**Background**

We are a small specialist maker of machine-building units and sell through dealers. Their customers build drilling, tapping, printing and ultrasonic welding machines. Many of these machines have compressed air but no servo drives. They need an air-driven rotary indexing table that carries tooling from station to station. Dealers fit the tooling and do repairs.

**Goals**

- A 250 mm platen with six equal stations, turning one way. Its face keeps its height throughout.
- Carry 80 kg on a tooling plate of up to 450 mm.
- Work against 69 N m from the tooling, both while indexing and locked on station.
- Return to each station within 30 arcseconds.
- Index with full tooling in 2 s or less, 600 times an hour, two shifts a day.
- Stay locked on station against 69 N m if air or power fails.
- Tell the host, at 24 V DC, when the table is locked and when it is ready for the next step.
- Works cost of 1,500 euros or less.

**Constraints**

- 300 tables a year.
- Footprint within 600 x 360 mm, without hoses and leads. Working face no more than 170 mm above the base.
- No more than 55 kg, lifted by hoist.
- The host gives air at 0.5 to 0.7 MPa through one 5/2 valve and two 10 mm hoses.
- The base takes M12 screws and 10 mm dowels.
- Tooling centres on a 50 mm spigot, up to 7 mm long. Customers drill their own fixing holes in the platen.
- Coolant and chips fall on the table.
- The air drive must be exchangeable in the field without disturbing the spindle.
- We turn, mill, grind and assemble in house. Nearby suppliers offer sheet-metal work, die casting, forging, iron and aluminium founding, plastics moulding, gear cutting, heat treatment and coating.

# The design

**What the tooling asks of the drive**

80 kg on a 450 mm plate has an inertia of ½ × 80 × 0.225² = 2.03 kg m², about 2.1 with the platen. Turning that through 60° in 1.4 s takes only about 4.5 N m. The 69 N m from the tooling therefore sizes the drive, and the inertia sizes the brake. If the whole 785 N stood at the plate's rim, it would tilt the spindle with 177 N m. Two shifts at 600 steps an hour make about 2.4 million steps a year, so springs and pawls are fatigue parts.

**One cylinder for turning and locking**

The face must keep its height, which rules out a platen that lifts out of a face coupling. A separate lock cylinder could work from the same two hoses, but it needs a sequence valve and more fittings. The cost aim speaks against it. I let one cylinder do both jobs and time the lock with a cam on the rack.

The outward stroke turns the platen, because it has the full piston area; the return stroke is a tenth weaker. The extended cylinder is then also the locked state.

The rack drives a pinion of module 2 with 60 teeth. Its pitch radius is 60 mm, so one step takes 62.8 mm of rack. An 80 mm bore gives 2,513 N at 0.5 MPa, or 151 N m. A 63 mm bore would give 94 N m, only 1.4 times the tooling's torque before friction.

An ISO 15552 cylinder of this size has a body about 198 mm long and would bring the table to some 612 mm. A compact one is 121 mm long and keeps it at 535 mm.

**Keeping the face low**

Ratchet wheel and pinion sit between the two spindle bearings. Hung below bearings of the same spread, they would add 45 mm and put the face near 197 mm.

The bearings are opposed taper rollers, a 30210 above and a 30209 below. Their cups are 69 mm apart between centres, so the worst tilting load puts at most about 2.6 kN on each. A spacer ground for each table sets 0.03 mm of preload.

**Turning one way and still braking**

A roller clutch has no fixed place to engage, and it lets the load run ahead of the drive. A plain ratchet pawl also lets it overrun. I use a pawl in one of six notches and give its tooth a square land on the back. With this the absorber at the rack's end brakes the platen too.

At 0.7 MPa the drive gives 211 N m, which is 3.3 kN at the tooth's 64.6 mm radius. The pawl is hardened tool steel, 9 mm thick.

The absorber takes 3,519 N × 23.25 mm = 82 J of thrust. At 200 mm/s the platen turns at 3.3 rad/s and adds 12 J. That is 94 J of the absorber's 100 J.

**A bolt that the load cannot push out**

The index ring has six ground notches. A radial bolt with one square flank and one 10° flank springs into them. The cylinder keeps pressing the ring against the square flank, which cannot drive the bolt out. The taper takes up the play.

Without air, 69 N m at 80 mm radius puts 862 N on the taper and pushes the bolt back with 862 × tan 10° = 152 N. The spring holds it with 180 N. A 15° flank would push with 231 N, more than the spring, and only friction could keep the bolt seated.

As the bolt seats, its lug lifts the drive pawl by 3°. The land leaves the notch but the driving face stays in it, so the rack can return while the bolt holds the platen. Late in the return the cam draws the bolt, a check pawl stops the wheel from following, and the drive pawl drops into the next notch.

A wedge gib leaves the bolt 0.005 mm of side play. At 80 mm radius that is 13 arcseconds.

**Rack, pinion and platen joint**

The pinion's teeth see 3,519 / (17.9 × 2 × 0.42) = 234 MPa in bending, against about 430 MPa that case-hardened 16MnCr5 bears lastingly. The rack is C45 with induction-hardened teeth. The teeth push the rack away with 1.3 kN, and a cast iron slide takes this along the rack's back. The pinion turns on a bronze bush. Tooth and pawl forces together reach 7 kN at most, a mean of about 4 MPa on the bush.

One M33 centre bolt holds the platen and leaves the face free for drilling. At 200 N m it clamps with about 30 kN, and friction holds some 160 N m. That is less than the drive's 211 N m, so two 8 mm hardened dowels carry the torque. The platen is unhardened C45 because customers drill it.

**Keeping coolant out and oil in**

The spindle is solid and the centre bolt's socket is blind, so nothing can run down the middle. A lip seal closes the gap under the platen. About 1.8 l of oil stands 60 mm above the base and reaches lock, pawls, cam, bush and lower bearing. The upper bearing has a grease nipple.

**Making 300 a year**

Housing and bearing bridge are sand cast in grey iron. A pattern pays at this volume, and the mass limit allows iron. The mould parts at the top of the housing's feet, and the outer walls have 1° of draft.

Wheel, ring and pinion are turned, cut, case hardened and ground only where they fit or locate. Rack, slide and lock parts are milled from bar. Pawl carrier and bottom cover are laser cut. Cylinder, absorber, bearings, seals and switches are bought.

**Air and signals**

Two meter-out throttles on the cylinder's rear side take the 10 mm hoses. Two reed switches in its top groove report "locked" and "returned" over 24 V leads with M8 plugs.

**Assembly and service**

1. The upper bearing's cup and the lip seal are pressed into the housing, and the spindle with the inner ring follows from above.
2. With the housing upside down, the rack slide and check pawl go in. Rack and cylinder follow through the right end, absorber and end plate through the left.
3. The wheel group is pressed onto the spindle from below. Lock, spacer, bridge, nut and cover follow.
4. The table is turned upright for the platen and the oil.

The bridge has windows, so lock and pawl springs can be reached without touching the bearings. To change the cylinder, the fitter drains the oil, unbolts it, lowers it 15 mm and unhooks it from the rack.

**Check against the brief**

- **Platen, stations, level face:** met, with 250 mm, six stations and no lift.
- **80 kg on 450 mm:** met for the bearings: with tooth and pawl forces 2.6 + 7 = 9.6 kN at most, against ratings above 60 kN. The absorber's 94 J of 100 hold only if the rack meets it at no more than 200 mm/s, which has to be measured. The eye bolts stand 169 mm high, above the face, so two M12 x 16 set screws, not in the model yet, must come with each table and take their place, with sealant, under a wide plate.
- **69 N m:** met for drive torque, with 82 N m left for friction at 0.5 MPa. The pawl's root is the weak spot: I estimate a fatigue margin of about 1.2, to be tested.
- **30 arcseconds:** to be tested. It rests on grinding, fitting and steady air. Under full torque the bolt may stop short of its full depth: at 0.7 MPa the ring presses on it with 2.6 kN, and a friction of 0.1 makes 264 N against the spring's 180 N. Spring or timing must change before release.
- **2 s and 600 an hour:** 2 s is missed, 600 an hour is to be tested. The return draws the bolt, so it counts too, and with the host's waits 0.3 + 1.4 + 0.3 = 2.0 s are gone without it. Without the waits (see Signals), 0.6 s would be left for the return, to be tested. The absorber must shed 600 × 94 J = 56 kJ an hour. Lash in the pawl leaves a knock on the bolt, estimated at 230 N m with full tooling at 1.4 s a step, and faster steps make it much worse, so the lash must shrink. The lock spring's life isn't shown: each step swings it from about 650 to 930 MPa, and its fatigue must be worked out.
- **Locked without air or power:** met with the cylinder extended, 180 N against 152 N; the margin is thin, but friction adds to it. Late in the return the bolt is out and only the check pawl keeps the platen from turning back; in mid-step little but friction holds it. The manual therefore lets the host start the return only with the tools clear, and calls for a 5/2 valve with two coils: one with a spring could draw the bolt when the power fails. Both conditions bind the host, so the buyer must be asked; his answer isn't in yet.
- **Signals:** given at 24 V, but missed as proof. Both switches read the piston, not the bolt or the pawl, so the host waits 0.3 s after each. A host that must prove the station needs its own sensor, until the table has one on the seated bolt and one on the dropped drive pawl, at some cost and with sealed leads.
- **Footprint and height:** met, 535 x 327 mm with the face at 151.5 mm.
- **Mass:** estimated at 42 to 47 kg without oil, to be weighed. Both eye bolts stand 78 mm in front of the spindle, so it won't hang level: they must move, or a third be added.
- **Air supply, base and 50 mm spigot:** met. The bore is 8 mm deep.
- **Coolant:** to be tested. The well under the platen has no drain yet and needs one.
- **Field exchange of the cylinder:** met, but the joint must first be set to length in the new rod.
- **Cost:** not costed, which must be done before release. The single cylinder, the bought units, the sand castings and the laser-cut plates serve it.

**The piston still speaks for the bolt**

The model that follows has neither sensor yet, and that holds up its release. The first must tell a seated bolt from one that stops short, though the lock spring fills the room behind it. The second must read a pawl that swings with its carrier. Their places, their switching points and a tight way out of the oil for their leads have still to be worked out.

design.py (build123d, millimetres) builds the pieces and their assembly, and ends with product, the parts list, where each made piece names the folder of its shop programs. Its other words: bodies: what moves as one, the first standing still; joins: how the copies of a body hold; joints: a tree, each at 0 in the pose drawn; after: joints that move first; holds_by: the pair that keeps a setting, or hand, or load; stops: copies that meet at the end of a range; couples: gears, screws, belts and cables; followers: pushed along until they touch; springs: their two ends; cables: drawn only; order: each copy with the way it comes from, and how far; show: about six seconds of the product at work; carries: the load of its use; yearly: how many are made in a year; spec: the ratings, loads, sizes and flows of such a product; drives: what moves each axis; tools: tool points with their payload; tolerances: datums, sizes and fits that matter, by piece. Part 1 of 3:

FILE: design.py
"""Pneumatic rotary indexing table: 250 mm platen, six stations, one air cylinder.

Extended, the cylinder holds the table locked: through the drive pawl it presses the index ring against the square flank of
the lock bolt. The seated bolt keeps the pawl half lifted, so that it still drives, but its ramp lets it out on the return.
Pinion and pawl carrier then turn back while the bolt keeps the platen; a cam under the rack draws the bolt, and the pawl drops
into the next notch. On the forward stroke it turns the platen 60 degrees clockwise, the absorber brakes the platen through
the square land on the back of the tooth, and the bolt springs into the ring down its one tapered flank. The drive runs in oil.
"""
import functools
import math

from build123d import *


STATIONS = 6
STEP = 360 / STATIONS
STROKE = 64  # one step of the rack is 62.83; the pawl drops in after any return from 63.3 to 64.9
LINE_Y, LINE_Z = -78, 64  # common axis of cylinder, rack and absorber
LEAD = 0.5  # lead-in chamfer
EDGE_BREAK = 0.4  # round the housing's end faces and the feet's bolt holes
PITCH = {3: 0.5, 5: 0.8, 6: 1, 8: 1.25, 12: 1.75}
CLEARANCE = {3: 3.4, 5: 5.5, 6: 6.6, 8: 9}
HEAD_D = {5: 8.5, 6: 10, 8: 13}
COUNTERBORE = {5: 9.5, 6: 11, 8: 14}
FLANGE_DOWEL_D, SLIDE_DOWEL_D, RING_DOWEL_D, CARRIER_DOWEL_D, BRIDGE_DOWEL_D, CAM_DOWEL_D = 8, 8, 8, 6, 6, 5
DOWEL_GRIP, DOWEL_SEAT = 6, 6.5  # in ring, carrier and cam the dowels stand on a floor, so that none can drop out
DOWEL_FLOAT, DOWEL_SLIP = 1, 0.02  # a dowel's slot takes up the scatter between two pieces lengthwise, and is a slip fit across
GROUND_ZONE, REAMED_ZONE = 0.01, 0.02  # for the place of a round dowel hole that is jig ground or reamed
CORD, CORD_GROOVE_W, CORD_GROOVE_H, FACE_SEAL_D = 2, 2.5, 1.6, 66  # O-rings, squeezed 20% between faces that meet
FINE = 1.5  # pitch of the threads on spindle, centre bolt, absorber and piston rod

# Housing
DRAFT = 1
FOOT_T = 21  # the mould parts at the top of the feet
BODY_R, FRONT_Y, DECK_Z, SHOULDER_R = 124.5, -149.5, 115, 30
BOSS_Z, BOSS_BLEND = 123.5, 5
LEFT_X, RIGHT_X = -156, 149  # end faces of the tunnel
NECK_FRONT, NECK_BACK, NECK_Z, NECK_BLEND = -144, -19.5, 18, 2.5
FOOT_Y, FOOT_CORNER = -193, 11
EAR_X, EAR_FRONT, EAR_BACK = 201, 24, 106  # rear foot; its right half mirrors the left
FOOT_BOLT_D, FOOT_DOWEL_D, SPOT_FACE_D, SPOT_FACE_DEPTH = 13, 10, 24, 0.5
SPOT_FACE_BLEND = 2  # the spot faces run out without a square rim
FOOT_HOLE_Y, FOOT_BOLT_X, FOOT_DOWEL_X = -169, 96, 71
EAR_HOLE_X, EAR_BOLT_Y, EAR_DOWEL_Y = 135, 84, 58
PANEL_L, PANEL_H, PANEL_Z, PANEL_CORNER, PANEL_FLOOR, PANEL_BLEND = 142, 35, 49, 5.5, -145.5, 2  # name-plate recess
EYE_XS = (-141, 135)
BOLT_SQUARE = 74  # four M8 at each end of the tunnel
WALL, END_WALL, CORE_BLEND = 9, 12, 4
CEILING_Z = DECK_Z - WALL
LEDGE_Z, MOUTH_R, MOUTH_Y, MOUTH_CORNER = 32, 105, -137, 12  # opening underneath
REBATE_R, REBATE_Y, REBATE_CORNER, REBATE_Z = 120, -152, 20, 12.5  # seat of the bearing bridge
HUB_R, HUB_Z, HUB_BORE = 58, 84, 80
WELL_IN, WELL_OUT = 68, 112  # cored well in the boss, under the platen
TIMING_D, TIMING_R, TIMING_ANGLE, TIMING_DEPTH = 8, 101, 343, 8  # a fitter's pin goes through the pawl carrier into a rib
RIB_T, RIB_Z, RIB_ANGLES = 14, 97, (30, 90, 205, TIMING_ANGLE)
PAD_Z, PAD_BACK, PAD_FRONT = 92, -94, -132  # seat of the rack slide
END_BOSS_D, END_BOSS_X, EYE_BOSS_D, EYE_BOSS_Z = 24, 118, 30, 94
WINDOW_D = 56  # pilot bores of the end plate and of the cylinder; the rack passes through them
GREASE_RELIEF_D = 106
NIPPLE, GREASE_WAY_D, GREASE_WAY_L = (90, 106), 7, 71  # angle and height of the way to the upper bearing
NIPPLE_D, NIPPLE_PITCH, NIPPLE_THREAD_L = 8, 1, 8
OIL_Z = 60  # 1.8 l of oil ISO VG 68 stand up to the pinion's teeth: lock, pawls, cam, rack, bush and lower bearing dip in it
OIL_PORT_D, OIL_PORT_PITCH, OIL_PLUG_L, BREATHER_L = 10, 1, 8, 7  # M10 x 1 for taper plugs DIN 906
OIL_WAY_D = OIL_PORT_D - OIL_PORT_PITCH
DRAIN, LEVEL, FILLER = (90, 22), (75, OIL_Z + OIL_WAY_D / 2), (75, 88)  # angle and height in the rear wall

# Platen and spindle
PLATEN_D, PLATEN_TOP, PLATEN_RIM_Z, PLATEN_Z, PLATEN_STEP_D, PLATEN_EDGE = 250, 151.5, 128, 124, 244, 1
RING_MARKS, MARK_DEPTH = (149, 194), 0.5
SKIRT_D, SKIRT_Z = 230, 127  # the underside is hollow, so that coolant drips off the rim
RELIEF_D, RELIEF_DEPTH = 106, 0.6
CENTRE_D, CENTRE_DEPTH, CUP_D = 50, 8, 25  # the centring bore, and the hole in its floor, which is the centre bolt's head
STUD_D, STUD_L, STUD_RELIEF_D, STUD_RELIEF_L, STUD_HEAD_T, STUD_HOLE_D = 33, 25, 30.7, 4, 6, 34  # the centre bolt
CUP_DEPTH, SOCKET_AF, SOCKET_L, SOCKET_PILOT_D, CHIP_ROOM = 13, 19.2, 10, 19.5, 3.5  # its blind socket, for a 19 mm key ISO 2936
STUD_Z = PLATEN_TOP - CENTRE_DEPTH - STUD_HEAD_T  # the seat of its head
FLANGE_D, FLANGE_Z, FLANGE_TOP, FLANGE_PCD = 100, 110, 129.5, 80
STUD_THREAD_L, STUD_ROOM_D, STUD_ROOM_L = 18, 33.5, 4  # the blind thread in the spindle, and its relief
UPPER = dict(bore=50, od=90, t=21.75, b=20, c=17, rollers=20, angle=16, lean=14.1, apex=128)  # 30210
LOWER = dict(bore=45, od=85, t=20.75, b=19, c=16, rollers=19, angle=14.9, lean=13.1, apex=129.4)  # 30209
UPPER_Z, LOWER_Z = FLANGE_Z - UPPER["t"], 36  # backs of the two cups
UPPER_SEAT, LOWER_SEAT = UPPER["od"] - 0.04, LOWER["od"] - 0.04  # P7
SEAL_OD, SEAL_W, SEAL_Z = 120, 12, 111
NUT_Z, NUT_T, NUT_OD, TAB_T, TAB_W, TAB_R = 4, 10, 65, 1.25, 6, 20  # KM9 and MB9
TAIL_Z = NUT_Z  # the spindle ends inside the bottom cover
SEAT_D, SHOULDER_Z = 46, 87  # seat of the ratchet wheel
ENTRY_D, ENTRY_L = 46.1, 9  # the mouth of the wheel's bore slips onto the seat, so that the key enters before the fit grips
KEY_W, KEY_H, KEY_L, KEY_Z, KEY_T1, KEY_T2 = 14, 9, 40, 65, 5.5, 3.8  # DIN 6885 A
KEYWAY_W = KEY_W - 0.04  # P9 in spindle and wheel; the key is picked to sit tight in both
SPACER_OD, SPACER_Z = 53, LOWER_Z - LOWER["t"] + LOWER["b"]
SPACER_ALLOWANCE = 0.9  # turned so much too long: the bearings' widths and fits lengthen its gap by 0.1 to 0.65

# Bearing bridge and bottom cover
COVER_Z, COVER_T, COVER_GAP, COVER_SEAL = 0.5, 3, 1, 0.3  # the seals' lines are measured outward from the housing's opening
BRIDGE_Z, BRIDGE_SEAL, BRIDGE_LIP, BRIDGE_GRIP = COVER_Z + COVER_T, 2.3, 3, 3.5
BRIDGE_T, BRIDGE_BOSS_R, BRIDGE_BOSS_Z, BRIDGE_BORE, BRIDGE_BLEND = REBATE_Z - BRIDGE_Z, 51, 40, 76, 3
SPOKE_W, SPOKE_T, SPOKE_H, SPOKE_R, WINDOW_CORNER = 28, 8, 16, 93, 8  # the spokes deepen toward the boss
CHANNEL_W, CHANNEL_DEPTH, CHANNEL_L = 12, 4, 66  # under the boss, for the lower bearing's oil
RIM_R, RIM_Y = MOUTH_R + 7.5, MOUTH_Y - 7.5  # line of the screws, outside both seals
BRIDGE_DOWEL_X = 113

# Ratchet wheel and index ring
WHEEL_R, WHEEL_Z, WHEEL_WEB_Z, WHEEL_TOP, WHEEL_ROOM_R, JOURNAL_D = 70, 33, 42, 50, 54, 70
NOTCH_W, NOTCH_DEPTH, NOTCH_Z, NOTCH_CORNER = 12, 7.5, 41, 1.6
TOOTH_ANGLE = 14  # where the drive pawl leaves its notch
RING_R, RING_Z, RING_TOP, RING_HOLE_R, RING_SCREW_D, RING_GRIP, RING_KNOCK_OUT_D = 84, 23, 35, 62, 6, 3.5, 5.5
LOCK_TAPER, LOCK_TIP_W, LOCK_DEPTH, LOCK_ROOT, LOCK_LEAD, LOCK_EDGE = 10, 12, 8, 2.5, 0.8, 0.4

# Pinion, carrier and pawls
MODULE, TEETH, PRESSURE_ANGLE, BACKLASH = 2, 60, 20, 0.1
PITCH_R = MODULE * TEETH / 2
RACK_STEP = math.radians(STEP) * PITCH_R
WASHER_T, WASHER_OD, END_PLAY = 2, 82, 0.3
PINION_Z, GEAR_Z, GEAR_TOP, PINION_BORE, SPIGOT_D = WHEEL_TOP + WASHER_T, 60, 78, 76, 84
CLIP_Z, CLIP_T, CLIP_GROOVE_D, CLIP_GROOVE_W = GEAR_TOP + END_PLAY + WASHER_T, 2.5, 67, 2.65  # DIN 471
CARRIER_Z, CARRIER_R, CARRIER_HOLE_R, CARRIER_GRIP, PIN_BOSS_R, BLOCK_BOSS_R, TIMING_BOSS_R = 51, 56.5, 49.5, 3.5, 12, 5, 7
PAWL_T, PAWL_Z, PAWL_BORE = 9, 41.8, 14
PAWL_LIFT, PAWL_CLEAR, CHECK_CLEAR = 3, 7.5, 8.5  # degrees: half lifted by the lock bolt; each pawl clear of the wheel's rim
TOOTH_W, CROWN_R, CROWN_X, LAND_H = 9.8, 15, 64.6, 2  # the drive pawl's tooth: its crowned face, and the square land on its back
DRIVE_PIVOT, DRIVE_BOSS_R, DRIVE_SPRING = (66.5, -62), 14, (72, -30)  # along and across the notch
HOOK_ROOT, HOOK_RISE, HOOK_Y = 3.5, 6, -16  # the tooth's root radius; past the spring's block the pawl's back rises at 45 degrees
TAIL_GAP, TAIL_ANGLES = 0.5, (-35, -62, -98)  # to the wheel; root, start of the track, tip
CHECK_ANGLE, CHECK_PIVOT, CHECK_BOSS_R, CHECK_SPRING, CHECK_GAP, CHECK_TIP_W = TOOTH_ANGLE + 2 * STEP, (67.5, 48), 11.5, (72, 23), 0.2, 3
PIN_HEAD_AF, PIN_HEAD_T, PIN_SHANK_D, SHANK_L, PIN_THREAD_D, PIN_RELIEF, PIN_END = 17, 4, 10, 8.5, 8, 2, 31
BLOCK_L, BLOCK_W, BLOCK_POCKET, BLOCK_SCREW_D, BLOCK_SCREW_Y = 9, 24, 7, 5, 7.5  # the blocks behind the pawl springs
PAWL_SPRING = dict(wire=0.7, outer=6, active_coils=17, free_length=31, fitted_length=20)  # 9 to 14 N
POCKET_PLAY = 0.5
POCKET_SWING = 2  # a pawl's pocket is so much longer than wide, and swings clear of its spring
DRIVE_POCKET, CHECK_POCKET = DRIVE_SPRING, (CHECK_SPRING[0], CHECK_SPRING[1] - POCKET_SWING / 2)  # the check pawl swings one way only

# Rack, slide and lock
RACK_X, RACK_L, RACK_BACK, RACK_Z, RACK_TOP, RACK_PLAY = -115, 171, -98, 52, 78, 0.1
RACK_GAPS = range(-13, 4)  # tooth spaces, counted from the one in front of the spindle
TONGUE_W, TONGUE_H, GROOVE_H, GROOVE_RELIEF = 16, 5.5, 6, 0.5
JOINT_HEAD_D, JOINT_HEAD_T, JOINT_NECK_D, JOINT_LIP, JOINT_L, JOINT_SLOT_L, JOINT_SLOT_DEPTH = 20, 10, 12, 8, 53, 29, 23
JOINT_AF, JOINT_FLAT_L, JOINT_STEP_DEPTH = 10, 7, 7.5
STRIKER_D, STRIKER_T, STRIKER_PILOT_D, STRIKER_PILOT_L, STRIKER_SINK = 25, 9, 14, 3, 6.5
SLIDE_L, SLIDE_BACK, SLIDE_FRONT, SLIDE_HOLE_Y, SLIDE_GRIP = 152, -64, -132, -112, 18
SLIDE_SCREW_XS, SLIDE_DOWEL, GUIDE_SCREW = (-67, -50, 50, 67), (36, -122), (35, -107)
GUIDE_L, GUIDE_BACK, GUIDE_FRONT, GUIDE_Z, GUIDE_END, GUIDE_CORNER, GUIDE_SEAT = 90, -92, -135, 16, -131, 6.1, -132
VENT_D, VENTS = 9, ((0, -125.5), (13, -125.5))  # let the oil in and out behind the bolt
GIB_T, GIB_L, GIB_Y, GIB_TAPER, GIB_TRAVEL = 10, 26, -107, 2, 4
BOLT_W, BOLT_EDGE, BOLT_STEP_Z, BOLT_TRAVEL, BOLT_SPRING_Z = 26, 1, 40.5, 9, 37.5
BOLT_END = GUIDE_END + GUIDE_CORNER + BOLT_TRAVEL  # drawn, the bolt stops short of the slot's round corners
LUG_R, LUG_Y, LUG_ROOT_Y, BOLT_SHOULDER_Y = 6, -88, -92.5, -88  # the lug that cam and pawl tail meet
HOLD_D, HOLD_Y, HOLD_DEPTH = 5, -91, 6  # a fitter's pin through the guide's floor keeps the bolt drawn
# 180 N seated and 260 N drawn; at 69 N m the taper pushes back with 152 N, and lifting the loaded pawl takes about 110 N.
LOCK_SPRING = dict(wire=2.5, outer=21, active_coils=7, free_length=56, fitted_length=36)
CAM_X, CAM_L, CAM_RAMP, CAM_W, CAM_NOSE, CAM_T, CAM_GRIP = -92, 60, 22, 15, 5, 9, 3.5
CAM_SCREW_XS, CAM_DOWEL_XS = (16, 30), (6, 40)  # from the cam's end
CAM_Y = LUG_Y + LUG_R - BOLT_TRAVEL  # the cam's crest

# End plate, absorber and cylinder
PLATE_T, PLATE_FRONT, PLATE_BACK, PLATE_Z, PLATE_PILOT_L = 12, -143, -20, 18.5, 4
ABSORBER_D, ABSORBER_THREAD_L, BAND_D, BAND_L, KNOB_L, ABSORBER_TRAVEL = 25, 112, 24, 9, 7, 24
LOCK_NUT_AF, LOCK_NUT_T = 32, 8.5
COLLAR_D, COLLAR_AF, COLLAR_NOSE, COLLAR_THREAD_L, COLLAR_BORE = 34, 30, 12, 13, 20
COLLAR_GAP = FINE / 2  # on station the collar is set half a turn clear of the striker, so that the cylinder's whole force holds the ring on the bolt
ABSORBER_X = RACK_X - STRIKER_T - COLLAR_GAP - COLLAR_NOSE  # inner end of its body
CYLINDER_W, CYLINDER_L, CYLINDER_EDGE, CYLINDER_BORE, CYLINDER_STROKE = 94, 121, 4, 80, 70
CYLINDER_HEAD, PISTON_T, ROD_D, ROD_OUT, ROD_THREAD_D, CYLINDER_SINK = 12, 28, 25, 11, 14, 9
TRACK_W, TRACK_NECK, TRACK_DEPTH = 16, 10, 4.5  # switch grooves
PORT_D, PORT_PITCH, PORT_DEPTH, PORT_ZS = 16.66, 1.337, 6, (-14, -107)  # Rc3/8, on the far side
SWITCH_L, SWITCH_W, SWITCH_H, SWITCH_XS, SWITCH_OUTLET = 22, 9, 8, (182, 252), 7
LEAD_D, TAG_L, TAG_H = 2.8, 17, 14
PLUG_D, PLUG_XS, PLUG_Y = 9.6, (162, 174), -90  # the leads end under the cylinder
EYE_D, EYE_OUTER, EYE_INNER, EYE_H, EYE_COLLAR, EYE_SHANK = 12, 53, 31, 54, 28, 20.5

UP = (Align.CENTER, Align.CENTER, Align.MIN)
DOWN = (Align.CENTER, Align.CENTER, Align.MAX)


def tan(degrees):
    return math.tan(math.radians(degrees))


def turned(point, degrees, about=(0, 0)):
    c, s, x, y = math.cos(math.radians(degrees)), math.sin(math.radians(degrees)), point[0] - about[0], point[1] - about[1]
    return about[0] + c * x - s * y, about[1] + s * x + c * y


def polar(radius, degrees):
    return turned((radius, 0), degrees)


def both(x, y):
    return [(-x, y), (x, y)]


# Hole patterns
FOOT_BOLTS = both(FOOT_BOLT_X, FOOT_HOLE_Y) + both(EAR_HOLE_X, EAR_BOLT_Y)
FOOT_DOWELS = both(FOOT_DOWEL_X, FOOT_HOLE_Y) + both(EAR_HOLE_X, EAR_DOWEL_Y)
END_SCREWS = both(BOLT_SQUARE / 2, -BOLT_SQUARE / 2) + both(BOLT_SQUARE / 2, BOLT_SQUARE / 2)
BRIDGE_SCREWS = [polar(RIM_R, 22.5 + 45 * k) for k in range(4)] + both(RIM_R, -60) + both(80, RIM_Y)
BRIDGE_DOWELS = both(BRIDGE_DOWEL_X, 0)
BRIDGE_DOWEL_HOLE, BRIDGE_DOWEL_SLOT = BRIDGE_DOWELS
COVER_SCREWS = [polar(RIM_R, 45 + 45 * k) for k in range(3)] + both(RIM_R, -22) + both(RIM_R, -115) + both(45, RIM_Y)
FLANGE_DOWELS = [polar(FLANGE_PCD / 2, a) for a in (90, 270)]
WHEEL_SCREWS = [polar(RING_HOLE_R, (k + 0.5) * STEP) for k in (0, 1, 3, 4)]
WHEEL_DOWELS = [polar(RING_HOLE_R, (k + 0.5) * STEP) for k in (2, 5)]
RING_SCREWS, RING_DOWELS = ([turned(p, TOOTH_ANGLE + 90) for p in holes] for holes in (WHEEL_SCREWS, WHEEL_DOWELS))
CARRIER_SCREWS = [polar(CARRIER_HOLE_R, 65 + 120 * k) for k in range(3)]
CARRIER_DOWELS = [polar(CARRIER_HOLE_R, a) for a in (5, 125)]
SLIDE_SCREWS = [(x, SLIDE_HOLE_Y) for x in SLIDE_SCREW_XS]
SLIDE_DOWELS, GUIDE_SCREWS = both(*SLIDE_DOWEL), both(*GUIDE_SCREW)
SLIDE_DOWEL_HOLE, SLIDE_DOWEL_SLOT = SLIDE_DOWELS
GIB_SCREW = (BOLT_W + GIB_T) / 2, GIB_Y
TIMING_HOLE, HOLD_HOLE = polar(TIMING_R, TIMING_ANGLE), (0, HOLD_Y - BOLT_TRAVEL)
CAM_SCREWS, CAM_DOWELS = ([(x, CAM_W / 2) for x in xs] for xs in (CAM_SCREW_XS, CAM_DOWEL_XS))


def pawl_point(point, pivot, angle, lift=0):
    """Where a point of a pawl, given along and across its notch, lies in the table."""
    return turned(turned(point, -lift, pivot), angle)


def block_at(seat, across=0):
    """A point on the middle line of the block behind a pawl's spring."""
    return seat[0] + PAWL_SPRING["fitted_length"] - BLOCK_POCKET + BLOCK_L / 2, seat[1] + across


DRIVE_PIN, CHECK_PIN = turned(DRIVE_PIVOT, TOOTH_ANGLE), turned(CHECK_PIVOT, CHECK_ANGLE)
DRIVE_BLOCK, *DRIVE_SCREWS = (pawl_point(block_at(DRIVE_SPRING, y), DRIVE_PIVOT, TOOTH_ANGLE, PAWL_LIFT) for y in (0, -BLOCK_SCREW_Y, BLOCK_SCREW_Y))
CHECK_BLOCK, *CHECK_SCREWS = (turned(block_at(CHECK_SPRING, y), CHECK_ANGLE) for y in (0, -BLOCK_SCREW_Y, BLOCK_SCREW_Y))

# Planes that holes are sunk from
LEFT_END = Plane((LEFT_X, LINE_Y, LINE_Z), (0, -1, 0), (-1, 0, 0))
RIGHT_END = Plane((RIGHT_X, LINE_Y, LINE_Z), (0, 1, 0), (1, 0, 0))


def from_above(points, z):
    return [Location((x, y, z)) for x, y in points]


def from_below(points, z):
    return [Location((x, y, z), (180, 0, 0)) for x, y in points]


def on_plane(plane, points, z=0):
    return [plane.location * Pos(x, y, z) for x, y in points]


def wall_seat(angle, z):
    """On the outside of the round rear wall."""
    return Plane((*polar(BODY_R - abs(z - FOOT_T) * tan(DRAFT), angle), z), (0, 0, 1), (*polar(1, angle), 0))


def hole(*steps, lead=0.0):
    """Sinks a hole of (diameter, depth) steps, widest first, with a lead-in at its mouth."""
    for d, depth in steps:
        Cylinder(d / 2, depth, align=DOWN, mode=Mode.SUBTRACT)
    if lead:
        Cone(steps[0][0] / 2, steps[0][0] / 2 + lead, lead, align=DOWN, mode=Mode.SUBTRACT)


def tapped(d, depth):
    """Steps of a blind thread: drilled three pitches deeper than it is tapped."""
    return (d, depth), (round(d - PITCH[d], 1), depth + 3 * PITCH[d])


def counterbored(d, through, grip):
    return (COUNTERBORE[d], through - grip), (CLEARANCE[d], through)


def chamfered(points, base=0.0):
    """A closed (r, z) profile, lowered by base; a third number at a corner is its chamfer."""
    out = []
    for before, (r, z, *size), after in zip(points[-1:] + points[:-1], points, points[1:] + points[:1]):
        for other in (before, after) if size else (None,):
            part = size[0] / math.dist(other[:2], (r, z)) if size else 0
            out.append((r + (other[0] - r) * part, z - base + (other[1] - z) * part) if size else (r, z - base))
    return out


def half_section(points, blends=(), radius=CORE_BLEND):
    """The (r, z) profile of a revolve; blends are the corners that are rounded."""
    with BuildSketch(Plane.XZ) as section:
        with BuildLine():
            Polyline(*points, close=True)
        make_face()
        for corner in blends:
            fillet(section.vertices().sort_by_distance(corner)[0], radius)
    return section.sketch


def ring_profile(bore, outer, length, edge=0.3):
    return chamfered([(bore / 2, 0, edge), (outer / 2, 0, edge), (outer / 2, length, edge), (bore / 2, length, edge)])


def d_outline(radius, front, corner, z=0.0):
    """Round behind the spindle and square in front of it, like the housing's tub."""
    with BuildSketch(Plane.XY.offset(z)) as outline:
        with BuildLine():
            Polyline((-radius, 0), (-radius, front), (radius, front), (radius, 0))
            ThreePointArc((radius, 0), (0, radius), (-radius, 0))
        make_face()
        fillet(outline.vertices().group_by(Axis.Y)[0], corner)
    return outline.sketch


def mouth_outline(out=0.0, z=0.0):
    """The opening underneath, grown by out."""
    return d_outline(MOUTH_R + out, MOUTH_Y - out, MOUTH_CORNER + out, z)


def belt_outline(circles):
    """The outline that a belt takes round (centre, radius) circles, listed anticlockwise."""
    runs = []
    for (a, ra), (b, rb) in zip(circles, circles[1:] + circles[:1]):
        out = math.degrees(math.atan2(b[1] - a[1], b[0] - a[0]) - math.acos((ra - rb) / math.dist(a, b)))
        runs.append((Vector(a) + Vector(polar(ra, out)), Vector(b) + Vector(polar(rb, out))))
    with BuildSketch() as outline:
        with BuildLine():
            for (start, end), (onward, _) in zip(runs, runs[1:] + runs[:1]):
                Line(start, end)
                TangentArc(end, onward, tangent=end - start)
        make_face()
    return outline.sketch


def face_groove():
    """The room of a round O-ring, sunk from z = 0."""
    with BuildPart() as groove:
        Cylinder((FACE_SEAL_D + CORD_GROOVE_W) / 2, CORD_GROOVE_H, align=DOWN)
        Hole((FACE_SEAL_D - CORD_GROOVE_W) / 2)
    return groove.part


def dowel_slot(at, d, z=0.0, toward=(0, 0)):
    """For a dowel of that diameter; it points at what else locates the piece."""
    with BuildSketch(Plane.XY.offset(z)) as slot:
        with Locations(at):
            SlotCenterToCenter(DOWEL_FLOAT, d + DOWEL_SLIP, rotation=math.degrees(math.atan2(at[1] - toward[1], at[0] - toward[0])))
    return slot.sketch


def slot_room(at, d, z, depth, toward=(0, 0)):
    """A dowel's slot with its lead-in, sunk from that height."""
    with BuildPart() as room:
        extrude(dowel_slot(at, d, z, toward), -depth)
        extrude(dowel_slot(at, d + 2 * LEAD, z, toward), -LEAD, taper=45)
    return room.part


def check_boss_outline():
    return belt_outline([*[(at, BLOCK_BOSS_R + 1) for at in CHECK_SCREWS], (CHECK_PIN, PIN_BOSS_R - 1)])


def shoulder_waste(radius):
    """What lies outside the rounded front shoulder, at that radius about its axis."""
    y, z = FRONT_Y + (DECK_Z - SHOULDER_R - FOOT_T) * tan(DRAFT) + SHOULDER_R - 0.02, DECK_Z - SHOULDER_R
    with BuildSketch(Plane.YZ) as waste:
        with Locations((y, z)):
            Rectangle(2 * radius, 2 * radius, align=(Align.MAX, Align.MIN))
            Circle(radius, mode=Mode.SUBTRACT)
    return waste.sketch


def housing_skin(stock):
    """The housing's outer body, with machining stock underneath, on the boss and on both ends."""
    left, right = LEFT_X - stock - 2, RIGHT_X + stock + 2
    top_r = BODY_R - (BOSS_Z - FOOT_T) * tan(DRAFT)
    with BuildPart() as skin:
        with BuildSketch(Plane.XY.offset(FOOT_T)) as plan:
            Polygon((left, NECK_BACK), (left, NECK_FRONT), (-BODY_R, NECK_FRONT), (-BODY_R, FRONT_Y), (BODY_R, FRONT_Y), (BODY_R, NECK_FRONT),
                    (right, NECK_FRONT), (right, NECK_BACK), align=None)
            fillet([v for v in plan.vertices() if left < v.X < right], NECK_BLEND)
        extrude(plan.sketch, DECK_Z - FOOT_T, taper=DRAFT)
        extrude(plan.sketch, NECK_Z - FOOT_T, taper=DRAFT)
        extrude(shoulder_waste(SHOULDER_R), EAR_X, both=True, mode=Mode.SUBTRACT)
        with Locations(LEFT_END.offset(stock), RIGHT_END.offset(stock)):
            Box(2 * BODY_R, 2 * BODY_R, WALL, align=UP, mode=Mode.SUBTRACT)
        # blend of the boss into the deck
        with BuildPart() as blend:
            with BuildSketch(Plane.XZ):
                with BuildLine():
                    toe, heel = (top_r + BOSS_BLEND, DECK_Z - 0.1), (top_r, DECK_Z + BOSS_BLEND)
                    RadiusArc(toe, heel, BOSS_BLEND + 1)
                    Polyline(heel, (WELL_OUT, heel[1]), (WELL_OUT, CEILING_Z), (toe[0] + BOSS_BLEND, CEILING_Z), (toe[0] + BOSS_BLEND, DECK_Z - 4), toe)
                make_face()
            revolve(axis=Axis.Z)
            split(bisect_by=Plane.XZ.offset(2 - NECK_BACK))
        with Locations((0, 0, FOOT_T)):
            Cone(BODY_R, top_r - stock * tan(DRAFT), BOSS_Z + stock - FOOT_T, align=UP)
        with BuildSketch(Plane.XY.offset(FOOT_T)) as feet:
            add(d_outline(BODY_R, FOOT_Y, FOOT_CORNER))
            with Locations((0, (EAR_FRONT + EAR_BACK) / 2)):
                RectangleRounded(2 * EAR_X, EAR_BACK - EAR_FRONT, FOOT_CORNER)
        extrude(feet.sketch, -FOOT_T - stock, taper=DRAFT)
        floor = [(WELL_IN + 1, DECK_Z), (WELL_OUT - 1, DECK_Z)]
        revolve(half_section([*floor, (WELL_OUT, BOSS_Z + WALL), (WELL_IN, BOSS_Z + WALL)], floor), Axis.Z, mode=Mode.SUBTRACT)
    return skin.part


def housing_room(stock):
    """The cored room, less the hub, ribs, pad and bosses that stand in it."""
    with BuildPart() as room:
        extrude(d_outline(BODY_R - WALL, FRONT_Y + WALL, MOUTH_CORNER, LEDGE_Z), CEILING_Z - LEDGE_Z, taper=DRAFT)
        fillet(room.edges().group_by(Axis.Z)[-1], CORE_BLEND)
        with BuildSketch(Plane.YZ.offset(LEFT_X + END_WALL)):
            with Locations(((NECK_FRONT + NECK_BACK) / 2, (LEDGE_Z + CEILING_Z) / 2)):
                RectangleRounded(NECK_BACK - NECK_FRONT - 2 * WALL, CEILING_Z - LEDGE_Z, CORE_BLEND + 2)
        extrude(amount=RIGHT_X - LEFT_X - 2 * END_WALL)
        extrude(shoulder_waste(SHOULDER_R - WALL + 0.1), EAR_X, both=True, mode=Mode.SUBTRACT)
        extrude(mouth_outline(z=-stock), LEDGE_Z + stock)
        root, toe = (HUB_R + 1, CEILING_Z), HUB_R + 2 * CORE_BLEND
        revolve(half_section([(0, HUB_Z), (HUB_R, HUB_Z), root, (toe, CEILING_Z), (toe, DECK_Z), (0, DECK_Z)], [root]), Axis.Z, mode=Mode.SUBTRACT)
        with Locations(*[Rot(0, 0, a) * Pos(BODY_R / 2, 0, RIB_Z) for a in RIB_ANGLES]):
            Box(BODY_R - WALL, RIB_T, DECK_Z - RIB_Z, align=UP, mode=Mode.SUBTRACT)
        with BuildSketch(Plane.XY.offset(PAD_Z - stock)):
            with Locations((0, (PAD_BACK + PAD_FRONT) / 2)):
                RectangleRounded(SLIDE_L, PAD_BACK - PAD_FRONT, CORE_BLEND)
        with BuildSketch(Plane.XY.offset(CARRIER_Z - stock)):
            add(check_boss_outline())
        extrude(amount=DECK_Z - CARRIER_Z, mode=Mode.SUBTRACT)
        for end, length in ((LEFT_END, -END_BOSS_X - LEFT_X), (RIGHT_END, RIGHT_X - END_BOSS_X)):
            with Locations(*on_plane(end, END_SCREWS)):
                hole((END_BOSS_D, length))
        with Locations(*[(x, LINE_Y, EYE_BOSS_Z) for x in EYE_XS]):
            Cylinder(EYE_BOSS_D / 2, DECK_Z - EYE_BOSS_Z, align=UP, mode=Mode.SUBTRACT)
    return room.part


SLIDE_THREAD, SLIDE_DOWEL_DEPTH = tapped(8, 14.5), 14
BRIDGE_THREAD, BRIDGE_DOWEL_DEPTH = tapped(5, 10.5), 9
PLATE_THREAD, CYLINDER_THREAD = tapped(8, 16), tapped(8, 21)
SHANK_DEPTH, PIN_THREAD, BLOCK_THREAD = SHANK_L + 1, tapped(PIN_THREAD_D, 24), tapped(BLOCK_SCREW_D, 9)
OIL_THREAD_L, OIL_WAY_L = OIL_PLUG_L + 4, BODY_R - MOUTH_R + 2


@functools.cache
def make_housing():
    with BuildPart() as housing:
        add(housing_skin(0))
        for end in (LEFT_END, RIGHT_END):
            chamfer(housing.faces().sort_by_distance(end.origin)[0].edges(), EDGE_BREAK)
        add(housing_room(0), mode=Mode.SUBTRACT)
        extrude(d_outline(REBATE_R, REBATE_Y, REBATE_CORNER), REBATE_Z, mode=Mode.SUBTRACT)
        with Locations((0, 0, BOSS_Z)):
            hole((SEAL_OD, BOSS_Z - SEAL_Z), (GREASE_RELIEF_D, BOSS_Z - UPPER_Z - UPPER["c"]), (HUB_BORE, BOSS_Z - HUB_Z), lead=2 * LEAD)
        with Locations((0, 0, UPPER_Z + UPPER["c"])):
            hole((UPPER_SEAT, UPPER["c"]), lead=LEAD)
        for end, thread in ((LEFT_END, PLATE_THREAD), (RIGHT_END, CYLINDER_THREAD)):
            with Locations(end):
                hole((WINDOW_D, END_WALL), lead=LEAD)
                add(face_groove(), mode=Mode.SUBTRACT)
            with Locations(*on_plane(end, END_SCREWS)):
                hole(*thread)
        with Locations(*from_above([(x, LINE_Y) for x in EYE_XS], DECK_Z)):
            hole((EYE_D, DECK_Z - EYE_BOSS_Z))
        with BuildPart(mode=Mode.SUBTRACT) as spot_faces:
            with Locations(*from_above(FOOT_BOLTS, FOOT_T - SPOT_FACE_DEPTH)):
                Cylinder(SPOT_FACE_D / 2 + SPOT_FACE_BLEND, 2 * SPOT_FACE_BLEND, align=UP)
            fillet(spot_faces.edges().group_by(Axis.Z)[0], SPOT_FACE_BLEND)
        with Locations(*from_above(FOOT_BOLTS, FOOT_T - SPOT_FACE_DEPTH)):
            hole((FOOT_BOLT_D, FOOT_T), lead=EDGE_BREAK)
        with Locations(*from_below(FOOT_DOWELS, 0)):
            hole((FOOT_DOWEL_D, FOOT_T), lead=LEAD)
        with Locations(*from_below(BRIDGE_SCREWS, REBATE_Z)):
            hole(*BRIDGE_THREAD)
        with Locations(*from_below(BRIDGE_DOWELS, REBATE_Z)):
            hole((BRIDGE_DOWEL_D, BRIDGE_DOWEL_DEPTH), lead=LEAD)
        with Locations(*from_below(SLIDE_SCREWS, PAD_Z)):
            hole(*SLIDE_THREAD)
        with Locations(*from_below(SLIDE_DOWELS, PAD_Z)):
            hole((SLIDE_DOWEL_D, SLIDE_DOWEL_DEPTH), lead=LEAD)
        with Locations(*from_below([CHECK_PIN], CARRIER_Z)):
            hole((PIN_SHANK_D, SHANK_DEPTH), *PIN_THREAD, lead=LEAD)
        with Locations(*from_below(CHECK_SCREWS, CARRIER_Z)):
            hole(*BLOCK_THREAD)
        with Locations(*from_below([TIMING_HOLE], RIB_Z)):
            hole((TIMING_D, TIMING_DEPTH))
        with Locations(wall_seat(*NIPPLE).offset(1)):
            hole((NIPPLE_D, NIPPLE_THREAD_L + 1), (GREASE_WAY_D, GREASE_WAY_L + 1))
        with Locations(wall_seat(*NIPPLE).offset(-GREASE_WAY_L)):
            Cone(0, GREASE_WAY_D / 2, GREASE_WAY_D / 2 * tan(31), align=DOWN, mode=Mode.SUBTRACT)
        with Locations(*[wall_seat(*port).offset(1) for port in (DRAIN, LEVEL, FILLER)]):
            hole((OIL_PORT_D, OIL_THREAD_L + 1), (OIL_WAY_D, OIL_WAY_L + 1))
        with BuildPart(mode=Mode.SUBTRACT) as panel:
            with BuildSketch(Plane.XZ.offset(-PANEL_FLOOR)):
                with Locations((0, PANEL_Z)):
                    RectangleRounded(PANEL_L, PANEL_H, PANEL_CORNER)
            extrude(amount=WALL)
            fillet(panel.edges().group_by(Axis.Y)[-1], PANEL_BLEND)
    return housing.part


def cover_outline(z=0.0):
    return d_outline(REBATE_R - COVER_GAP, REBATE_Y + COVER_GAP, REBATE_CORNER, z)


def bridge_blank(stock):
    """The bearing bridge as cast, with machining stock underneath and on the rim."""
    boss_h, toe = BRIDGE_BOSS_Z - BRIDGE_Z, BRIDGE_BOSS_R + 1.5 * BRIDGE_BLEND
    with BuildSketch(Plane.XY.offset(-stock)) as windows:
        add(mouth_outline(-BRIDGE_LIP))
        Circle(toe + 1, mode=Mode.SUBTRACT)
        with PolarLocations(0, 3, 90):
            Rectangle(2 * MOUTH_R, SPOKE_W, align=(Align.MIN, Align.CENTER), mode=Mode.SUBTRACT)
        fillet([v for v in windows.vertices() if MOUTH_Y + 2 * MOUTH_CORNER < v.Y and abs(v.Y) > 1], WINDOW_CORNER)
    with BuildPart() as blank:
        extrude(cover_outline(-stock), BRIDGE_T + 2 * stock, taper=DRAFT)
        extrude(mouth_outline(1 - BRIDGE_LIP, SPOKE_T), BRIDGE_T, taper=-2 * DRAFT, mode=Mode.SUBTRACT)
        root = BRIDGE_BOSS_R + (boss_h - SPOKE_H) * tan(DRAFT), SPOKE_H
        revolve(half_section([(0, 1), (SPOKE_R, 1), (SPOKE_R, SPOKE_T), (toe, SPOKE_H), root, (BRIDGE_BOSS_R, boss_h), (0, boss_h)], [root], BRIDGE_BLEND), Axis.Z)
        extrude(windows.sketch, SPOKE_H + stock + 1, taper=-2 * DRAFT, mode=Mode.SUBTRACT)
    return blank.part


COVER_SCREW_D, BRIDGE_HOLE = 3, counterbored(5, BRIDGE_T, BRIDGE_GRIP)


def oil_channel():
    with BuildSketch() as channel:
        SlotCenterPoint((0, -CHANNEL_L / 2), (0, -CHANNEL_L), CHANNEL_W)
    return channel.sketch


@functools.cache
def make_bearing_bridge():
    """Carries the lower bearing; lock, pawl springs and rod joint are reached through its windows."""
    with BuildPart() as bridge:
        add(bridge_blank(0))
        with Locations(*from_below([(0, 0)], 0)):
            hole((LOWER_SEAT, LOWER_Z - BRIDGE_Z), (BRIDGE_BORE, BRIDGE_BOSS_Z), lead=2 * LEAD)
        extrude(oil_channel(), CHANNEL_DEPTH, mode=Mode.SUBTRACT)
        for line, z in ((COVER_SEAL, 0), (BRIDGE_SEAL, BRIDGE_T - CORD_GROOVE_H)):
            with BuildSketch(Plane.XY.offset(z)):
                add(mouth_outline(line + CORD_GROOVE_W / 2))
                add(mouth_outline(line - CORD_GROOVE_W / 2), mode=Mode.SUBTRACT)
            extrude(amount=CORD_GROOVE_H, mode=Mode.SUBTRACT)
        with Locations(*from_below(BRIDGE_SCREWS, 0)):
            hole(*BRIDGE_HOLE)
        with Locations(*from_above([BRIDGE_DOWEL_HOLE], BRIDGE_T)):
            hole((BRIDGE_DOWEL_D, BRIDGE_T), lead=LEAD)
        add(slot_room(BRIDGE_DOWEL_SLOT, BRIDGE_DOWEL_D, BRIDGE_T, BRIDGE_T), mode=Mode.SUBTRACT)
        with Locations(*from_below(COVER_SCREWS, 0)):
            hole((COVER_SCREW_D, BRIDGE_T))
    return bridge.part


COVER_SINK_D = 6.8


def make_bottom_cover():
    """The floor of the oil bath; its screws lie outside its seal."""
    with BuildPart() as cover:
        extrude(cover_outline(), COVER_T)
        with Locations(*from_below(COVER_SCREWS, 0)):
            hole((CLEARANCE[COVER_SCREW_D], COVER_T), lead=(COVER_SINK_D - CLEARANCE[COVER_SCREW_D]) / 2)
    return cover.part


PLATEN_PROFILE = chamfered([
    (STUD_HOLE_D / 2, FLANGE_TOP), (FLANGE_D / 2, FLANGE_TOP), (FLANGE_D / 2, SKIRT_Z, LEAD), (SKIRT_D / 2, SKIRT_Z), (SKIRT_D / 2, PLATEN_Z, LEAD),
    (PLATEN_STEP_D / 2, PLATEN_Z, LEAD), (PLATEN_STEP_D / 2, PLATEN_RIM_Z), (PLATEN_D / 2, PLATEN_RIM_Z, LEAD), (PLATEN_D / 2, PLATEN_TOP, PLATEN_EDGE),
    (RELIEF_D / 2, PLATEN_TOP), (RELIEF_D / 2 - RELIEF_DEPTH, PLATEN_TOP - RELIEF_DEPTH), (CENTRE_D / 2, PLATEN_TOP - RELIEF_DEPTH, PLATEN_EDGE),
    (CENTRE_D / 2, STUD_Z), (STUD_HOLE_D / 2, STUD_Z, LEAD)], PLATEN_Z)
PLATEN_DOWEL_DEPTH, PLATEN_DOWEL = 14, FLANGE_DOWEL_D + 0.01  # ISO 8734, m6 in holes of H6


@functools.cache
def make_platen():
    top = PLATEN_TOP - PLATEN_Z
    with BuildPart() as platen:
        revolve(half_section(PLATEN_PROFILE), Axis.Z)
        for d in RING_MARKS:  # setting rings
            revolve(half_section([(d / 2 - MARK_DEPTH, top), (d / 2, top - MARK_DEPTH), (d / 2 + MARK_DEPTH, top)]), Axis.Z, mode=Mode.SUBTRACT)
        with Locations(*from_below(FLANGE_DOWELS, FLANGE_TOP - PLATEN_Z)):
            hole((FLANGE_DOWEL_D, PLATEN_DOWEL_DEPTH), lead=LEAD)
    return platen.part


STUD_HEAD_D, SOCKET_TOP = CENTRE_D - 0.2, STUD_HEAD_T - CUP_DEPTH
SOCKET_FLOOR = SOCKET_TOP - SOCKET_L - CHIP_ROOM
STUD_PROFILE = chamfered([
    (0, -STUD_L), (STUD_D / 2, -STUD_L, 1), (STUD_D / 2, -STUD_RELIEF_L), (STUD_RELIEF_D / 2, -STUD_RELIEF_L), (STUD_RELIEF_D / 2, 0), (STUD_HEAD_D / 2, 0, LEAD),
    (STUD_HEAD_D / 2, STUD_HEAD_T), (CUP_D / 2, STUD_HEAD_T, PLATEN_EDGE), (CUP_D / 2, SOCKET_TOP), (SOCKET_PILOT_D / 2, SOCKET_TOP), (SOCKET_PILOT_D / 2, SOCKET_FLOOR),
    (0, SOCKET_FLOOR)])


def make_centre_bolt():
    """Holds the platen from above, with 200 N m, and shuts the spindle against coolant."""
    with BuildPart() as bolt:
        revolve(half_section(STUD_PROFILE), Axis.Z)
        with BuildSketch(Plane.XY.offset(SOCKET_TOP)):
            RegularPolygon(SOCKET_AF / 2, 6, major_radius=False)
        extrude(amount=-SOCKET_L, mode=Mode.SUBTRACT)
    return bolt.part


LOWER_JOURNAL, UPPER_JOURNAL, WHEEL_SEAT, FLANGE_PILOT = LOWER["bore"] + 0.01, UPPER["bore"] + 0.02, SEAT_D + 0.05, FLANGE_D - 0.07  # k5, m5, r6, e6
THREAD_TOP, THREAD_RELIEF = NUT_Z + NUT_T + 0.5, 3
STUD_THREAD_Z = FLANGE_TOP - STUD_THREAD_L
STUD_ROOM_Z = STUD_THREAD_Z - STUD_ROOM_L
SPINDLE_PROFILE = chamfered([
    (0, TAIL_Z), (LOWER["bore"] / 2, TAIL_Z, 1), (LOWER["bore"] / 2, THREAD_TOP),
    (LOWER["bore"] / 2 - 1.2, THREAD_TOP), (LOWER["bore"] / 2 - 1.2, THREAD_TOP + THREAD_RELIEF), (LOWER_JOURNAL / 2, THREAD_TOP + THREAD_RELIEF),
    (LOWER_JOURNAL / 2, WHEEL_WEB_Z + 0.5), (WHEEL_SEAT / 2, WHEEL_WEB_Z + 1.5), (WHEEL_SEAT / 2, SHOULDER_Z), (UPPER_JOURNAL / 2, SHOULDER_Z, LEAD),
    (UPPER_JOURNAL / 2, FLANGE_Z), (FLANGE_PILOT / 2 - 1, FLANGE_Z), (FLANGE_PILOT / 2, FLANGE_Z + 2.5), (FLANGE_PILOT / 2, FLANGE_TOP, LEAD),
    (STUD_D / 2, FLANGE_TOP), (STUD_D / 2, STUD_THREAD_Z), (STUD_ROOM_D / 2, STUD_THREAD_Z), (STUD_ROOM_D / 2, STUD_ROOM_Z), (0, STUD_ROOM_Z)], TAIL_Z)
TAB_FLOOR, FLANGE_DOWEL_DEPTH = TAB_R - 0.2, 13


def keyway():
    with BuildSketch(Plane.YZ.offset(SEAT_D / 2 - KEY_T1)) as slot:
        with Locations((0, KEY_Z - TAIL_Z)):
            SlotOverall(KEY_L, KEYWAY_W, rotation=90)
    return slot.sketch


def tab_slot():
    """For the washer's inner tab."""
    with BuildSketch(Plane.YZ.offset(TAB_FLOOR)) as slot:
        SlotCenterToCenter(2 * (THREAD_TOP + 1 - TAIL_Z), TAB_W + 0.5, rotation=90)
    return slot.sketch


@functools.cache
def make_spindle():
    """Solid, so that no coolant can run down it."""
    with BuildPart() as spindle:
        revolve(half_section(SPINDLE_PROFILE), Axis.Z)
        extrude(keyway(), KEY_H, mode=Mode.SUBTRACT)
        extrude(tab_slot(), KEY_H, mode=Mode.SUBTRACT)
        with Locations(*from_above(FLANGE_DOWELS, FLANGE_TOP - TAIL_Z)):  # the flange guides the platen on; its dowels centre it and take the torque without play
            hole((FLANGE_DOWEL_D, FLANGE_DOWEL_DEPTH), lead=LEAD)
        with Locations((0, 0, FLANGE_TOP - TAIL_Z)):
            add(face_groove(), mode=Mode.SUBTRACT)
    return spindle.part


SPACER_PROFILE = ring_profile(LOWER["bore"] + 0.1, SPACER_OD, WHEEL_WEB_Z - SPACER_Z)


def make_bearing_spacer():
    """Drawn for nominal bearings; each is ground to suit its own table, for 0.03 of preload."""
    with BuildPart() as spacer:
        revolve(half_section(SPACER_PROFILE), Axis.Z)
    return spacer.part


HUB_JOURNAL, WHEEL_PILOT = JOURNAL_D - 0.09, 2 * WHEEL_R + 0.05  # e6 once the press fit has swelled the hub, p5
WHEEL_PROFILE = chamfered([
    (SEAT_D / 2, WHEEL_WEB_Z, LEAD), (WHEEL_ROOM_R, WHEEL_WEB_Z), (WHEEL_ROOM_R, WHEEL_Z, LEAD), (WHEEL_PILOT / 2, WHEEL_Z, LEAD), (WHEEL_PILOT / 2, WHEEL_TOP, 0.3),
    (HUB_JOURNAL / 2, WHEEL_TOP), (HUB_JOURNAL / 2, CLIP_Z), (CLIP_GROOVE_D / 2, CLIP_Z), (CLIP_GROOVE_D / 2, CLIP_Z + CLIP_GROOVE_W),
    (HUB_JOURNAL / 2, CLIP_Z + CLIP_GROOVE_W), (HUB_JOURNAL / 2, SHOULDER_Z, LEAD), (ENTRY_D / 2, SHOULDER_Z, LEAD),
    (ENTRY_D / 2, SHOULDER_Z - ENTRY_L), (SEAT_D / 2, SHOULDER_Z - ENTRY_L)], WHEEL_Z)


def wheel_notch():
    with BuildSketch() as notch:
        with Locations((WHEEL_R - NOTCH_DEPTH, 0)):
            RectangleRounded(2 * NOTCH_W, NOTCH_W, NOTCH_CORNER, align=(Align.MIN, Align.CENTER))
    return notch.sketch

@functools.cache
def make_ratchet_wheel():
    """Pressed onto the spindle and keyed; its hub is the pinion's journal."""
    with BuildPart() as wheel:
        revolve(half_section(WHEEL_PROFILE), Axis.Z)
        notch = wheel_notch()
        with BuildSketch(Plane.XY.offset(NOTCH_Z - WHEEL_Z)):
            with PolarLocations(0, STATIONS):
                add(notch)
        extrude(amount=WHEEL_TOP - NOTCH_Z, mode=Mode.SUBTRACT)
        Box(SEAT_D / 2 + KEY_T2, KEYWAY_W, SHOULDER_Z, align=(Align.MIN, Align.CENTER, Align.MIN), mode=Mode.SUBTRACT)
        with Locations(*from_above(WHEEL_SCREWS, WHEEL_TOP - WHEEL_Z)):
            hole((CLEARANCE[RING_SCREW_D], WHEEL_TOP - NOTCH_Z), (RING_SCREW_D, WHEEL_TOP - WHEEL_Z))
        with Locations(*from_below(WHEEL_DOWELS, 0)):
            hole((RING_DOWEL_D, WHEEL_TOP - WHEEL_Z), lead=LEAD)
    return wheel.part


RING_PROFILE = chamfered([(WHEEL_ROOM_R, RING_Z, LEAD), (RING_R, RING_Z, LEAD), (RING_R, RING_TOP, LEAD), (WHEEL_R, RING_TOP, LEAD), (WHEEL_R, WHEEL_Z),
                          (WHEEL_ROOM_R, WHEEL_Z, LEAD)], RING_Z)
RING_HOLE = counterbored(RING_SCREW_D, WHEEL_Z - RING_Z, RING_GRIP)


def lock_taper(radius):
    """How far the tapered flank of bolt and notch lies from their middle line; the other flank is square."""
    return LOCK_TIP_W / 2 + (radius - RING_R + LOCK_DEPTH) * tan(LOCK_TAPER)


def ring_notch(stock=0.0):
    """Stock lies on the flanks, which are ground."""
    root, mouth = RING_R - LOCK_DEPTH - LOCK_ROOT, RING_R + 2 * LOCK_DEPTH
    with BuildSketch() as notch:
        Polygon(*[(r, stock - lock_taper(r)) for r in (root, mouth)], *[(r, LOCK_TIP_W / 2 - stock) for r in (mouth, root)], align=None)
        fillet(notch.vertices(), LOCK_ROOT + 0.1)
    return notch.sketch


@functools.cache
def make_index_ring():
    """The square flanks of its ground notches set the stations."""
    with BuildPart() as ring:
        revolve(half_section(RING_PROFILE), Axis.Z)
        notch = ring_notch()
        with BuildSketch():
            with PolarLocations(0, STATIONS):
                add(notch)
        extrude(amount=RING_TOP - RING_Z, mode=Mode.SUBTRACT)
        with Locations(*from_below(RING_SCREWS, 0)):
            hole(*RING_HOLE)
        with Locations(*from_above(RING_DOWELS, WHEEL_Z - RING_Z)):
            hole((RING_DOWEL_D, DOWEL_SEAT), (RING_KNOCK_OUT_D, WHEEL_Z - RING_Z), lead=LEAD)
    return ring.part


PINION_SPIGOT = SPIGOT_D - 0.03
PINION_PROFILE = chamfered([(PINION_BORE / 2, PINION_Z, LEAD), (PINION_SPIGOT / 2, PINION_Z, LEAD), (PINION_SPIGOT / 2, GEAR_Z), (PITCH_R + MODULE, GEAR_Z, LEAD),
                            (PITCH_R + MODULE, GEAR_TOP, LEAD), (PINION_BORE / 2, GEAR_TOP, LEAD)], PINION_Z)
PINION_THREAD = tapped(5, 10.5)


def tooth_space():
    """The involute space beside the pinion's tooth on +x."""
    base, root, alpha = PITCH_R * math.cos(math.radians(PRESSURE_ANGLE)), PITCH_R - 1.25 * MODULE, math.radians(PRESSURE_ANGLE)
    radii = [root + k * 2.5 * MODULE / 4 for k in range(5)]
    involute = lambda angle: math.tan(angle) - angle
    half = lambda r: math.degrees((math.pi * MODULE / 2 + BACKLASH) / 2 / PITCH_R - involute(alpha) + involute(math.acos(base / r)))
    flanks = [[polar(r, 180 / TEETH + side * half(r)) for r in radii] for side in (-1, 1)]
    with BuildSketch() as space:
        with BuildLine():
            for flank in flanks:
                ThreePointArc(flank[0], flank[2], flank[4])
            Line(flanks[0][0], flanks[1][0])
            Line(flanks[0][4], flanks[1][4])
        make_face()
    return space.sketch


@functools.cache
def make_pinion():
    """Turns freely on the ratchet wheel's hub."""
    with BuildPart() as pinion:
        revolve(half_section(PINION_PROFILE), Axis.Z)
        space = tooth_space()
        with BuildSketch():
            with PolarLocations(0, TEETH):
                add(space)
        extrude(amount=GEAR_TOP - PINION_Z, mode=Mode.SUBTRACT)
        with Locations(*from_below(CARRIER_SCREWS, GEAR_Z - PINION_Z)):
            hole(*PINION_THREAD)
        with Locations(*from_below(CARRIER_DOWELS, GEAR_Z - PINION_Z)):
            hole((CARRIER_DOWEL_D, GEAR_TOP - GEAR_Z), lead=LEAD)
    return pinion.part


BUSH_BORE, BUSH_OD = JOURNAL_D + 0.09, PINION_BORE + 0.1  # pressed in, its bore closes to 70
BUSH_PROFILE = ring_profile(BUSH_BORE, BUSH_OD, GEAR_TOP - PINION_Z, LEAD)


def make_pinion_bush():
    with BuildPart() as bush:
        revolve(half_section(BUSH_PROFILE), Axis.Z)
    return bush.part


WASHER_BORE = JOURNAL_D + 0.4


def make_thrust_washer():
    with BuildPart() as washer:
        Cylinder(WASHER_OD / 2, WASHER_T, align=UP)
        Hole(WASHER_BORE / 2)
    return washer.part


CARRIER_HOLE = counterbored(5, GEAR_Z - CARRIER_Z, CARRIER_GRIP)


def carrier_outline():
    return belt_outline([((0, 0), CARRIER_R), (DRIVE_PIN, PIN_BOSS_R), (TIMING_HOLE, TIMING_BOSS_R), *[(at, BLOCK_BOSS_R) for at in DRIVE_SCREWS]])


@functools.cache
def make_pawl_carrier():
    t = GEAR_Z - CARRIER_Z
    with BuildPart() as carrier:
        extrude(carrier_outline(), t)
        with Locations((0, 0, t)):
            hole((SPIGOT_D, t), lead=LEAD)
        with Locations(*from_below(CARRIER_SCREWS, 0)):
            hole(*CARRIER_HOLE)
        with Locations(*from_above(CARRIER_DOWELS, t)):
            hole((CARRIER_DOWEL_D, DOWEL_SEAT), lead=LEAD)
        with Locations(*from_below([DRIVE_PIN], 0)):
            hole((PIN_SHANK_D, t), lead=LEAD)
        with Locations(*from_below(DRIVE_SCREWS, 0)):
            hole((BLOCK_SCREW_D, t))
        with Locations(*from_below([TIMING_HOLE], 0)):
            hole((TIMING_D, t))
    return carrier.part


BELLY_R, PAWL_CORNER, PAWL_ROOT = WHEEL_R + 3, 1.8, 2.6


def drive_pawl_outline():
    """Tooth, boss and tail about the pivot.

    The tooth drives with its crowned face and brakes with the square land on its back, under which lies a ramp. Half lifted, the land is
    out of the notch, the crown is still in it, and the tail's track is an arc about the spindle, under the lock bolt's lug.
    """
    track, inner = -LUG_Y - LUG_R, WHEEL_R + TAIL_GAP
    own = lambda x, y: (x - DRIVE_PIVOT[0], y - DRIVE_PIVOT[1])
    tail = lambda r, angle, lift: turned(own(*polar(r, angle - TOOTH_ANGLE)), lift)
    crown = lambda x: own(x, CROWN_R - NOTCH_W / 2 - math.sqrt(CROWN_R**2 - (x - CROWN_X) ** 2))
    root, start, tip = TAIL_ANGLES
    floor, back, heel = WHEEL_R - NOTCH_DEPTH, TOOTH_W - NOTCH_W / 2, polar(DRIVE_BOSS_R, -95)
    ridge = DRIVE_PIVOT[0] + DRIVE_BOSS_R + HOOK_RISE
    toe, land, corner = own(floor, back - NOTCH_DEPTH + LAND_H), own(WHEEL_R - LAND_H, back), own(ridge, back)
    shoulder, waist = own(ridge, HOOK_Y + HOOK_RISE), own(ridge - HOOK_RISE, HOOK_Y)
    knee, outer_tip, inner_tip = tail(track, start, PAWL_LIFT), tail(track, tip, PAWL_LIFT), tail(inner, tip, PAWL_CLEAR)
    with BuildSketch() as outline:
        with BuildLine():
            ThreePointArc(crown(BELLY_R), crown(CROWN_X), crown(floor))
            Polyline(crown(floor), toe, land, corner, shoulder, waist, (DRIVE_BOSS_R, 0))
            RadiusArc((DRIVE_BOSS_R, 0), heel, DRIVE_BOSS_R)
            Line(heel, knee)
            RadiusArc(knee, outer_tip, track)
            Line(outer_tip, inner_tip)
            RadiusArc(inner_tip, tail(inner, root, PAWL_CLEAR), -inner)
            RadiusArc(tail(inner, root, PAWL_CLEAR), crown(BELLY_R), -BELLY_R)
        make_face()
        for at, radius in ((crown(BELLY_R), HOOK_ROOT), (crown(floor), PAWL_CORNER), (toe, PAWL_CORNER), (land, PAWL_CORNER / 2), (corner, 3 * PAWL_CORNER),
                           (shoulder, 3 * PAWL_CORNER), (waist, 3 * PAWL_CORNER), (knee, 10 * PAWL_ROOT), (heel, PAWL_ROOT), (outer_tip, PAWL_CORNER), (inner_tip, PAWL_CORNER)):
            fillet(outline.vertices().sort_by_distance(at)[0], radius)
    return outline.sketch


def check_pawl_outline():
    """A square face against turning back, and a ramp that the notch lifts on going forward."""
    own = lambda x, y: (x - CHECK_PIVOT[0], y - CHECK_PIVOT[1])
    floor, face, heel = WHEEL_R - NOTCH_DEPTH, CHECK_GAP - NOTCH_W / 2, polar(CHECK_BOSS_R, 205)
    corners = [own(CHECK_PIVOT[0] + CHECK_BOSS_R, face), own(floor, face), own(floor, face + CHECK_TIP_W), own(BELLY_R, face + CHECK_TIP_W + BELLY_R - floor)]
    with BuildSketch() as outline:
        with BuildLine():
            Polyline((CHECK_BOSS_R, 0), *corners)
            RadiusArc(corners[-1], heel, -BELLY_R)
            ThreePointArc(heel, (0, CHECK_BOSS_R), (CHECK_BOSS_R, 0))
        make_face()
        for at, radius in zip(corners, (2 * PAWL_CORNER, PAWL_CORNER, PAWL_CORNER, 2 * PAWL_ROOT)):
            fillet(outline.vertices().sort_by_distance(at)[0], radius)
    return outline.sketch


PAWL_POCKET_D = PAWL_SPRING["outer"] + POCKET_PLAY


def pawl_pocket(pivot, seat, back):
    """The mouth of the spring's pocket, on the pawl's back."""
    with BuildSketch(Plane.YZ.offset(back)) as pocket:
        with Locations((seat[1] - pivot[1], PAWL_T / 2)):
            SlotCenterToCenter(POCKET_SWING, PAWL_POCKET_D)
    return pocket.sketch


def pawl(outline, pivot, seat, back):
    with BuildPart() as lever:
        extrude(outline, PAWL_T, dir=(0, 0, 1))
        with Locations(*from_below([(0, 0)], 0)):
            hole((PAWL_BORE, PAWL_T), lead=LEAD)
        extrude(pawl_pocket(pivot, seat, back), seat[0] - pivot[0] - back, mode=Mode.SUBTRACT)
    return lever.part


@functools.cache
def make_drive_pawl():
    return pawl(drive_pawl_outline(), DRIVE_PIVOT, DRIVE_POCKET, DRIVE_BOSS_R)


@functools.cache
def make_check_pawl():
    return pawl(check_pawl_outline(), CHECK_PIVOT, CHECK_POCKET, CHECK_BOSS_R)


PIN_JOURNAL, PIN_SHANK, PIN_L, PIN_HEAD_D, PIN_NECK_D = PAWL_BORE - 0.04, PIN_SHANK_D - 0.02, CARRIER_Z - PAWL_Z, PIN_HEAD_AF + 2, 6.3
PIN_THREAD_Z = PIN_L + SHANK_L + PIN_RELIEF
